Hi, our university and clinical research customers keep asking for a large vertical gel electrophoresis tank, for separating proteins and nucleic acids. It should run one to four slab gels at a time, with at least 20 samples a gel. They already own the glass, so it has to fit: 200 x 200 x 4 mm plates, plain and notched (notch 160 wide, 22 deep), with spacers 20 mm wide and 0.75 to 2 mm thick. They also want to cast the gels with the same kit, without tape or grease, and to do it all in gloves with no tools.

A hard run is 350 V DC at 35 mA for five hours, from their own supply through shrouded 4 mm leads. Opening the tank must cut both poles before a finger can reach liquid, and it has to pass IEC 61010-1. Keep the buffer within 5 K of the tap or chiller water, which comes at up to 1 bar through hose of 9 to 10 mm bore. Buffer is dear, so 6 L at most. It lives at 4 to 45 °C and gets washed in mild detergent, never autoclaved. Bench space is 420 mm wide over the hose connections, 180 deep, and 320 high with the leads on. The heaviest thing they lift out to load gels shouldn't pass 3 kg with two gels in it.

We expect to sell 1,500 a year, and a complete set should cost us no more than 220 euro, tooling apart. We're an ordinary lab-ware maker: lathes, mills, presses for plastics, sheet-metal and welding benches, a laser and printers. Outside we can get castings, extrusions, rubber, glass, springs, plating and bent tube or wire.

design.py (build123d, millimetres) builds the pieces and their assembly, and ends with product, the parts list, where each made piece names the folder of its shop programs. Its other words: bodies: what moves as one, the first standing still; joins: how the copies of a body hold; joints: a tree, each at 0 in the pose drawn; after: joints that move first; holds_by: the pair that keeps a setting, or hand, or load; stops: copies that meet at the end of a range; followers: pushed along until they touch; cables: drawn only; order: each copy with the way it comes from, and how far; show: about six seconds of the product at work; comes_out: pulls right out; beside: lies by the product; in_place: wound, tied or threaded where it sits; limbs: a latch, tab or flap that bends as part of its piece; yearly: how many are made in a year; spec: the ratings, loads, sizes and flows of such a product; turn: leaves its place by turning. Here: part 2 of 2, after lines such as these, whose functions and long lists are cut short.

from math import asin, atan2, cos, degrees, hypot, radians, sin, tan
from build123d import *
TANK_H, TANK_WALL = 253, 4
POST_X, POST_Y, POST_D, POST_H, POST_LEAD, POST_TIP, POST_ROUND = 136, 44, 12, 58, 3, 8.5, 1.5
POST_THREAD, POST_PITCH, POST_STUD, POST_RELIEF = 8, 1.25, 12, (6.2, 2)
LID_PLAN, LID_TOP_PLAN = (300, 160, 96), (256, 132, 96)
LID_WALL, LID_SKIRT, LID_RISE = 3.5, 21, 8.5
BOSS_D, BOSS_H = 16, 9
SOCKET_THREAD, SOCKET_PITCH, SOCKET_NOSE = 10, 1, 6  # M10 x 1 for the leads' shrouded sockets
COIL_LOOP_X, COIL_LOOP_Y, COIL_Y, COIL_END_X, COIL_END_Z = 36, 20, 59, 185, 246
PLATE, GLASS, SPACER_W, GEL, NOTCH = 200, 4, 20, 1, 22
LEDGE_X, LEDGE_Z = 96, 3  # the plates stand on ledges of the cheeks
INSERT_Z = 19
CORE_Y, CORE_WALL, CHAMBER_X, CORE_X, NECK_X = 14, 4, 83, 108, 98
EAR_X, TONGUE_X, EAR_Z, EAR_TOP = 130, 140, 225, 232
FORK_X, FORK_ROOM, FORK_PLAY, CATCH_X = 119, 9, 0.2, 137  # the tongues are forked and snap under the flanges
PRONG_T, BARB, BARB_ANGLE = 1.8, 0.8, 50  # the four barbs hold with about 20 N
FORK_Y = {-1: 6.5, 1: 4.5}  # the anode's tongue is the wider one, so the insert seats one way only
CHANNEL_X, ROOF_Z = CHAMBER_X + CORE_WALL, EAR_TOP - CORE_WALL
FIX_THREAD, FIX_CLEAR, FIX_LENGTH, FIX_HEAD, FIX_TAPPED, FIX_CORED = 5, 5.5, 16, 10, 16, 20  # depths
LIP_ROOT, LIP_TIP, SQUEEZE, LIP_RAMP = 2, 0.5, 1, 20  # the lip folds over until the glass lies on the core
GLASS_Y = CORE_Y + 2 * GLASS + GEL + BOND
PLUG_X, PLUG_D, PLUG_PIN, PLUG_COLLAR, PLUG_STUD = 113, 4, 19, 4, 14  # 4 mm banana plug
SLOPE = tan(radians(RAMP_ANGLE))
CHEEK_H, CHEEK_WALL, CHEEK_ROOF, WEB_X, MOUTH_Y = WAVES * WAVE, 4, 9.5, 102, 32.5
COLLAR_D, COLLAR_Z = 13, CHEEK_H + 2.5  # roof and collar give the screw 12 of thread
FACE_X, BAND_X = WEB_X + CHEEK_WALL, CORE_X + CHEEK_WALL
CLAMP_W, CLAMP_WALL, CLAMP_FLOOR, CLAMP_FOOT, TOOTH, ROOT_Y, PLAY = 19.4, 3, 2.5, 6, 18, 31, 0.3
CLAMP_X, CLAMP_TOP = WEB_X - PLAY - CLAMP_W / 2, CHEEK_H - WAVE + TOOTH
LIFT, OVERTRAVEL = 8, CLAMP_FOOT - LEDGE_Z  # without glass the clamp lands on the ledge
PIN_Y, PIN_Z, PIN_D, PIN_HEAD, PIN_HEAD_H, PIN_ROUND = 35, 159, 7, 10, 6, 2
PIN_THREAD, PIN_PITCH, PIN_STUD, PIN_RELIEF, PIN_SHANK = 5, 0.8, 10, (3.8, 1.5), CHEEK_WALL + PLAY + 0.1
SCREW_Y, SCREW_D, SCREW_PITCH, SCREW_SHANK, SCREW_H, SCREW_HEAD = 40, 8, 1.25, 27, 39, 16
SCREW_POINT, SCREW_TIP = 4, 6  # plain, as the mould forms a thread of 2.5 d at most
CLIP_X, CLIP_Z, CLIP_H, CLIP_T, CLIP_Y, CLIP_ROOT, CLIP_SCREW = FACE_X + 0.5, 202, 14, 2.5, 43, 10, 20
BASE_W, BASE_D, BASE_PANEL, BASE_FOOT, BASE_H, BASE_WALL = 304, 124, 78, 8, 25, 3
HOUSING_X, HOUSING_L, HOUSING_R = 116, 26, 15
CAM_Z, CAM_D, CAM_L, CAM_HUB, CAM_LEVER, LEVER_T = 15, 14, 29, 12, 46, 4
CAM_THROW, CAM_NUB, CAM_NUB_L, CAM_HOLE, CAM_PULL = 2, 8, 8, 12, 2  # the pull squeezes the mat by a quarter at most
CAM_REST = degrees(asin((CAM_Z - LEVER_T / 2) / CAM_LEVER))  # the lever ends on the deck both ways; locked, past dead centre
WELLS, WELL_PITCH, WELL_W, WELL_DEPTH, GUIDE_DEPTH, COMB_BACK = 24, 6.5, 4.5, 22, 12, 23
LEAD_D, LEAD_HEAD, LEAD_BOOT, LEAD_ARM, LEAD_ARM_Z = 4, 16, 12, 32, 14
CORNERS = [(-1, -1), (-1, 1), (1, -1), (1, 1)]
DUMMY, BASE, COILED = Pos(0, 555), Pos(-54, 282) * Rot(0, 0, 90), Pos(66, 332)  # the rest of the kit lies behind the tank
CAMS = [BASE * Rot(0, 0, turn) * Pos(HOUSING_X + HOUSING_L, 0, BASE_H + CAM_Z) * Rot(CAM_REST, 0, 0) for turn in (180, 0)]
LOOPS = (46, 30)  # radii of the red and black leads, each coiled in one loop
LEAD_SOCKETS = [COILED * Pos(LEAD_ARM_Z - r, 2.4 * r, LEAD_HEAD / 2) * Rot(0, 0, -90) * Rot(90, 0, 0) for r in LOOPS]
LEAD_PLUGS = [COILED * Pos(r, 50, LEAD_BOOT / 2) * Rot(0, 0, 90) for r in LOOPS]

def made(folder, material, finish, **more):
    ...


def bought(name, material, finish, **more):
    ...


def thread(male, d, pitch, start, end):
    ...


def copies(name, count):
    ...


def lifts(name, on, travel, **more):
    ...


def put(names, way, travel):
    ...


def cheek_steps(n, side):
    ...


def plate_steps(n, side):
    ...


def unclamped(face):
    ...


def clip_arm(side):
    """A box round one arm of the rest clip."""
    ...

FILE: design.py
def prong(n, x, y):
    """One prong of a tongue, as a limb."""
    (x0, x1), (y0, y1) = sorted((x * FORK_X, x * (TONGUE_X + 1))), sorted((y, y * (FORK_Y[x] + BARB + 0.5)))
    return {"name": f"prong {n}", "of": "Core-1", "box": [[x0, y0, EAR_Z], [x1, y1, EAR_TOP + 1]], "axis": [0, 0, -x * y], "range": [0, 2],
            "at": [x * FORK_X, y * (FORK_Y[x] - PRONG_T / 2), INSERT_Z + ROOF_Z + CORE_WALL / 2]}


def lead(socket, plug, r, finish):
    """The lead's cable, coiled between its two ends."""
    loop = [["frame", list(COILED.position + (-r * cos(a), -r * sin(a), LEAD_D * (0.5 if a < 7 else 1.5))), [sin(a), -cos(a), 0]]
            for a in map(radians, range(90, 541, 90))]
    ends = [["frame", list(socket.position - (LEAD_ARM_Z, LEAD_ARM, 0)), [0, -1, 0]], ["frame", list(plug.position), [0, 1, 0]]]
    return {"d": LEAD_D, "finish": finish, "through": [ends[0], *loop, ends[1]]}


def act(name, joint, grip, at, hold, by, curve):
    return {"act": name, "joint": joint, "from": curve[0][0], "to": curve[-1][0], "grip": grip, "at": at, "hold": hold, "by": by,
            "curve": curve, "source": "worked"}


Z, TURNS, STROKE = [0, 0, 1], 360 * LIFT / SCREW_PITCH, LIFT * hypot(1, SLOPE)
SCREWS, CLIPS = copies("Red screw", 2) + copies("Black screw", 2), {-1: "Red clip-1", 1: "Black clip-1"}
WHITE, RED, BLACK, GREEN = "#f2f3f6 plastic", "#d8182c plastic", "#1c1c20 plastic", "#178a3c plastic"
ACETAL, NYLON = "acetal (POM)", "#e9e8e0 plastic"
POST_THREADS = [thread(True, POST_THREAD, POST_PITCH, [0, 0, -POST_RELIEF[1]], [0, 0, -POST_STUD])]
SCREW_THREADS = [thread(True, SCREW_D, SCREW_PITCH, [0, 0, SCREW_POINT], [0, 0, SCREW_POINT + 2.5 * SCREW_D])]
SOCKET_THREADS = [thread(True, SOCKET_THREAD, SOCKET_PITCH, [0, 0, 0], [0, 0, -SOCKET_NOSE])]
LID_OFF, INSERT_OUT, CAM_SWING = 520, 300, 180 + 2 * CAM_REST  # the insert is carried over the posts
SEATED = 360 * SQUEEZE / SLOPE / SCREW_PITCH  # degrees of a screw that squeeze the gasket
CARRY = 90  # the hand carries the insert from tank to casting base on a quarter circle
CARRY_CENTRE = [(BASE.position.X - BASE.position.Y) / 2, (BASE.position.X + BASE.position.Y) / 2, TANK_H]
LIFTED = {"lid": LID_OFF, "insert.slide": INSERT_OUT}
ON_MAT = {"lid": LID_OFF, "insert.turn": CARRY, "insert.slide": BASE_H - LEDGE_Z - INSERT_Z,
          **{f"{plate} {n}": 0 for plate in ("gel", "notched plate") for n in (1, 2)}}
MAT_SEAL = [["Mat-1", edge] for edge in ("Plain plate-2", "Notched plate-2", "Spacer-3", "Spacer-4")]
KIT = ["Dummy plate-1", *copies("Thin clamp", 4),
       *[f"{colour} lead {end}-1" for colour in ("Red", "Black") for end in ("socket", "plug")]]

product = {
    "name": "Vertical gel electrophoresis tank, 20 cm plates",
    "yearly": 1500,
    "pieces": {
        "Tank": made("tank", "acrylic", "clear", threads=[
            thread(False, POST_THREAD, POST_PITCH, [x, POST_Y, TANK_H], [x, POST_Y, TANK_H - POST_STUD - 2]) for x in (-POST_X, POST_X)]),
        "Lid": made("lid", "acrylic", "clear", threads=[
            thread(False, SOCKET_THREAD, SOCKET_PITCH, [x, 0, BOSS_H], [x, 0, 0]) for x in (-PLUG_X, PLUG_X)]),
        "Post": made("post", "stainless steel 316", "stainless steel", threads=POST_THREADS),
        "Cooling coil": made("coil", "PVC", BLACK),
        "Core": made("core", "PC", WHITE),
        "Gasket": made("gasket", "silicone", "#efe8d4 rubber"),
        "Cheek": made("cheek", "PBT-GF30", WHITE, threads=[
            thread(False, SCREW_D, SCREW_PITCH, [CLAMP_X, y, COLLAR_Z], [CLAMP_X, y, CHEEK_H - CHEEK_ROOF]) for y in (-SCREW_Y, SCREW_Y)]),
        "Red clip": made("clip", ACETAL, RED),
        "Black clip": made("clip", ACETAL, BLACK),
        "Clamp": made("clamp", ACETAL, GREEN, threads=[
            thread(False, PIN_THREAD, PIN_PITCH, [-CLAMP_W / 2, PIN_Y, PIN_Z], [CLAMP_W / 2, PIN_Y, PIN_Z])]),
        "Pin": made("pin", ACETAL, GREEN, threads=[thread(True, PIN_THREAD, PIN_PITCH, [0, 0, -PIN_RELIEF[1]], [0, 0, -PIN_STUD])]),
        "Red screw": made("clamp_screw", ACETAL, RED, threads=SCREW_THREADS),
        "Black screw": made("clamp_screw", ACETAL, BLACK, threads=SCREW_THREADS),
        "Notched plate": made("notched_plate", "soda-lime glass", "clear"),
        "Plain plate": made("plain_plate", "soda-lime glass", "clear"),
        "Spacer": made("spacer", "PVC", WHITE),
        "Casting base": made("base", "ABS", WHITE),
        "Mat": made("mat", "silicone", "#c9ced6 rubber"),
        "Cam": made("cam", ACETAL, WHITE),
        "Thin clamp": made("thin_clamp", ACETAL, "#f6c431 plastic"),
        "Dummy plate": made("dummy_plate", "acrylic", "clear"),
        "Comb": made("comb", "PVC", WHITE),
        "Spine": made("spine", "ABS", WHITE),
        "Release tool": made("release_tool", ACETAL, WHITE),
        "Plug": bought("4 mm banana panel plug, M4 stud, gold plated", "brass", "gold",
                       threads=[thread(True, PLUG_D, 0.7, [0, 0, 0], [0, 0, -PLUG_STUD])]),
        "Washer": bought("ISO7089 M4", "stainless steel 316", "stainless steel"),
        "Nut": bought("ISO4032 M4", "stainless steel 316", "stainless steel"),
        "Anode": bought("platinum wire 0.3", "platinum", "chrome"),
        "Cathode": bought("platinum wire 0.3", "platinum", "chrome"),
        "Sleeve": bought("PTFE sleeving 0.4 x 1.2", "PTFE", WHITE, flexible=True),
        "Cheek screw": bought("nylon countersunk screw DIN 963 M5 x 16", "PA6", NYLON,
                              threads=[thread(True, FIX_THREAD, 0.8, [0, 0, -3], [0, 0, -FIX_LENGTH])]),
        "Clip screw": bought("nylon pan head screw DIN 85 M5 x 20", "PA6", NYLON,
                             threads=[thread(True, FIX_THREAD, 0.8, [0, 0, 0], [0, 0, -CLIP_SCREW])]),
        # the leads lie beside the tank; for a run their sockets are screwed into the lid, and part from the plugs with it
        **{f"{colour} lead {end}": bought(f"shrouded 4 mm {end} of a {colour.lower()} lead, 1000 V", "PVC", finish, **more)
           for colour, finish in (("Red", RED), ("Black", BLACK)) for end, more in (("socket", {"threads": SOCKET_THREADS}), ("plug", {}))},
    },
    "bodies": {
        "frame": [],
        "lid": ["Lid-1"],
        "coil": ["Cooling coil-1"],
        "insert": ["Core-1", "Anode-1", "Cathode-1", "Sleeve-1", *CLIPS.values(), *copies("Cheek screw", 8), *copies("Washer", 4),
                   *copies("Nut", 4), *[c for name in ("Gasket", "Plug", "Cheek", "Clip screw") for c in copies(name, 2)]],
        **{f"screw {n}": [SCREWS[n - 1]] for n in range(1, 5)},
        **{f"clamp {n}": [f"Clamp-{n}", f"Pin-{n}"] for n in range(1, 5)},
        **{f"gel {n}": [f"Plain plate-{n}", f"Spacer-{2 * n - 1}", f"Spacer-{2 * n}"] for n in (1, 2)},
        **{f"notched plate {n}": [f"Notched plate-{n}"] for n in (1, 2)},
        "base": ["Casting base-1", "Mat-1"],
        **{f"cam {n}": [f"Cam-{n}"] for n in (1, 2)},
    },
    "joins": [*[[f"Spacer-{n}", f"Plain plate-{(n + 1) // 2}", "glue"] for n in range(1, 5)],
              *[[f"Spine-{n}", f"Comb-{n}", "glue"] for n in (1, 2)],
              *[[gasket, "Core-1", "press"] for gasket in copies("Gasket", 2)],
              ["Mat-1", "Casting base-1", "rests"], ["Release tool-1", "Dummy plate-1", "rests"],
              *[[comb, "Dummy plate-1", "rests"] for comb in copies("Comb", 2)]],
    "joints": [
        lifts("lid", "frame", LID_OFF, loose=True),
        # insert and coil are lifted out and carried by hand; at its seat the insert snaps in
        {"name": "insert", "type": "turn-slide", "on": "frame", "moves": "insert", "at": CARRY_CENTRE, "axis": Z,
         "range": {"slide": [0, INSERT_OUT], "turn": [0, CARRY]}, "comes_out": True, "holds_by": "hand", "after": LIFTED},
        lifts("coil", "frame", TANK_H, comes_out=True, holds_by="hand", after=LIFTED),
        # 0 is on a stack of 9; on a thinner one, screw and clamp run on below 0, by OVERTRAVEL at most
        *[{"name": f"screw {n}", "type": "screw", "on": "insert", "moves": f"screw {n}", "axis": Z, "pitch": SCREW_PITCH,
           "at": [x * CLAMP_X, y * SCREW_Y, INSERT_Z + CHEEK_H], "range": [0, 360 * (COLLAR_Z - CLAMP_TOP - SCREW_POINT) / SCREW_PITCH],
           "comes_out": True, "after": {"lid": LID_OFF}}
          for n, (x, y) in enumerate(CORNERS, 1)],
        *[{"name": f"clamp {n}", "type": "slide", "on": "insert", "moves": f"clamp {n}", "axis": [0, y * SLOPE, 1],
           "at": [x * CLAMP_X, y * PIN_Y, INSERT_Z + PIN_Z], "range": [0, STROKE], "after": {"lid": LID_OFF, f"screw {n}": TURNS},
           "holds_by": [f"catch {n}", f"Clamp-{n}"]} for n, (x, y) in enumerate(CORNERS, 1)],
        # the notched plate is loose; it rises with the plain one because the fingers pinch both
        *[lifts(f"gel {n}", "insert", CHEEK_H, loose=True, after={"lid": LID_OFF, **unclamped(n)}) for n in (1, 2)],
        *[lifts(f"notched plate {n}", f"gel {n}", NOTCH, loose=True, after={"lid": LID_OFF, **unclamped(n)}) for n in (1, 2)],
        # the cams draw the loose base and the insert together; the base takes this travel
        lifts("base", "frame", CAM_PULL, at=list(BASE.position), loose=True),
        *[{"name": f"cam {n}", "type": "turn-slide", "on": "base", "moves": f"cam {n}", "at": list(place.position),
           "axis": [0, 2 * n - 3, 0], "range": {"slide": [0, HOUSING_L], "turn": [-CAM_SWING, 0]}, "comes_out": True, "after": ON_MAT}
          for n, place in enumerate(CAMS, 1)],
    ],
    "stops": [{"joint": "insert.slide", "at": 0, "between": ["Core-1", "Tank-1"]},
              {"joint": "coil", "at": 0, "between": ["Cooling coil-1", "Tank-1"]},
              *[{"joint": f"screw {n}", "at": 0, "between": [SCREWS[n - 1], f"Clamp-{n}"]} for n in range(1, 5)],
              *[{"joint": f"clamp {n}", "at": 0, "between": [f"Clamp-{n}", f"Plain plate-{2 - n % 2}"]} for n in range(1, 5)],
              *[{"joint": f"clamp {n}", "at": STROKE, "between": [f"Pin-{n}", f"Cheek-{(n + 1) // 2}"]} for n in range(1, 5)]],
    "limbs": [*[{"name": f"catch {n}", "of": CLIPS[x], "at": [x * (BAND_X + CLIP_T / 2), y * CLIP_ROOT, INSERT_Z + CLIP_Z],
                 "box": clip_arm(x * y), "axis": [0, 0, -x * y], "range": [0, 4]} for n, (x, y) in enumerate(CORNERS, 1)],
              *[prong(n, x, y) for n, (x, y) in enumerate(CORNERS, 1)]],
    "followers": [*[{"joint": limb, "between": [limb, other], "toward": -1}
                    for n in range(1, 5) for limb, other in ((f"catch {n}", f"Clamp-{n}"), (f"prong {n}", "Tank-1"))],
                  {"joint": "base", "between": ["Cam-2", "Cheek-2"], "toward": -1}],
    "cables": list(map(lead, LEAD_SOCKETS, LEAD_PLUGS, LOOPS, (RED, BLACK))),
    "beside": [*KIT, *copies("Comb", 2), *copies("Spine", 2), "Release tool-1"],
    "order": [
        {"put": ["Tank-1"]},
        put(copies("Post", 2), Z, 20),
        put(["Cooling coil-1"], Z, INSERT_OUT),
        {"group": "insert", "steps": [
            {"put": ["Core-1"]},
            put(["Gasket-1"], [0, -1, 0], 10), put(["Gasket-2"], [0, 1, 0], 10),
            put(copies("Plug", 2), Z, 20), put(copies("Washer", 2), [0, 0, -1], 11), put(copies("Nut", 2), [0, 0, -1], 10),
            {"put": ["Anode-1", "Cathode-1"], "in_place": "threaded"},
            {"put": ["Sleeve-1"], "in_place": "threaded"},  # it is slid onto the anode before that is laced
            put(copies("Washer", 4)[2:], [0, 0, -1], 8), put(copies("Nut", 4)[2:], [0, 0, -1], 8),
            *cheek_steps(1, -1), *cheek_steps(2, 1),
            *plate_steps(1, -1), *plate_steps(2, 1),  # the clamps rest raised meanwhile
            put(SCREWS, Z, 30)]},
        put(["@insert"], Z, INSERT_OUT),
        put(["Lid-1"], Z, 75),
        put(["Casting base-1", *KIT], Z, 30), put(["Mat-1", *copies("Comb", 2)], Z, 40),
        put(["Release tool-1", *copies("Spine", 2)], Z, 40),
        put(["Cam-1"], [0, -1, 0], 40), put(["Cam-2"], [0, 1, 0], 40),
    ],
    "show": [{"move": {"lid": 260}, "seconds": 0.9}, {"move": {"insert.slide": 160}, "seconds": 0.8},
             {"move": unclamped(1), "seconds": 1.2}, {"move": {"gel 1": 120}, "seconds": 0.7}, {"move": {"gel 1": 0}, "seconds": 0.7},
             {"move": dict.fromkeys(unclamped(1), 0), "seconds": 1.2}, {"move": {"insert.slide": 0, "lid": 0}, "seconds": 1.2}],
    "spec": {
        "volts": 350, "watts": 12, "range_c": [4, 45], "meets": ["water"],
        "wetted": ["Tank-1", "Core-1", "Cheek-1", "Clamp-1", "Gasket-1", "Plain plate-1", "Notched plate-1", "Anode-1", "Cathode-1",
                   "Cooling coil-1", "Spacer-1", "Pin-1", "Cheek screw-1", "Sleeve-1"],
        "mates": [["Plug-1", "4 mm plug"], ["Red lead socket-1", "4 mm socket"]],
        "flows": [{"of": "water", "bar": 1, "in": [2 - COIL_END_X, -COIL_Y, COIL_END_Z], "out": [COIL_END_X - 2, COIL_Y, COIL_END_Z],
                   "bore": 7}],
        "loads": [{"joint": "screw 1", "newton_metres": 0.6}],
        "acts": [
            act("lid off", "lid", "Lid-1", [(LID_WALL - LID_PLAN[0]) / 2, POST_Y, TANK_H - LID_SKIRT], "Tank-1",
                ["contact springs of the plugs in the leads' sockets"], [[0, 3], [1, 20], [12, 15], [15, 3], [40, 3]]),
            act("insert out", "insert.slide", "Core-1", [NECK_X, CORE_Y, INSERT_Z + EAR_TOP - CORE_WALL], "Tank-1",
                [f"prong {n}" for n in range(1, 5)], [[0, 25], [0.2, 25], [0.6, 45], [1.1, 23], [2.5, 25], [INSERT_OUT, 25]]),
            act("clamp screw loosen", "screw 1", "Red screw-1", [-CLAMP_X, -SCREW_Y, INSERT_Z + CLAMP_TOP + SCREW_H - 4], "Cheek-1",
                [["Gasket-1", "Notched plate-1"], ["Red screw-1", "Cheek-1"]], [[0, 250], [90, 55], [SEATED, 10], [TURNS, 10]]),
            act("clamp to its rest", "clamp 1", "Pin-1", [-FACE_X - PIN_HEAD_H / 2, -PIN_Y, INSERT_Z + PIN_Z], "Cheek-1",
                ["catch 1"], [[0, 0.5], [1.8, 0.5], [3, 3], [6, 1.5], [7.8, -1], [STROKE, 0.5]]),
            act("lift", "gel 1", "Plain plate-1", [0, -GLASS_Y, INSERT_Z + PLATE - 5], "Cheek-1", [], [[0, 8], [CHEEK_H, 8]]),
            # both cams are turned together, so each bears the mat's rebound under one of the two sandwiches
            act("casting cam lock", "cam 2.turn", "Cam-2", list((CAMS[1] * Pos(CAM_HUB / 2, 5 - CAM_LEVER, -LEVER_T / 2)).position),
                "Casting base-1", [*MAT_SEAL, ["Cam-2", "Cheek-2"], ["Cam-2", "Casting base-1"]],
                [[0, 0.3], [-115, 0.6], [-140, 11], [-175, 18], [-200, 16], [-CAM_SWING, 13]]),
            {"act": "comb out", "mate": "gel between 200 x 200 plates", "grip": "Comb-1", "hold": "Plain plate-1", "by": ["suction"],
             "curve": [[0, 0], [1, 4], [WELL_DEPTH, 1], [30, 0.1]], "source": "worked"},
            # the coil's ends are plain, and the hose takes a clip
            {"act": "hose on barb", "mate": "hose", "grip": "Cooling coil-1", "hold": "Tank-1", "by": ["the hose's stretch"],
             "curve": [[0, 0], [3, 15], [20, 35]], "source": "worked"},
            act("lift", "coil", "Cooling coil-1", [COIL_END_X - 15, COIL_Y, COIL_END_Z], "Tank-1", [], [[0, 0.5], [TANK_H, 0.5]]),
        ],
    },
}
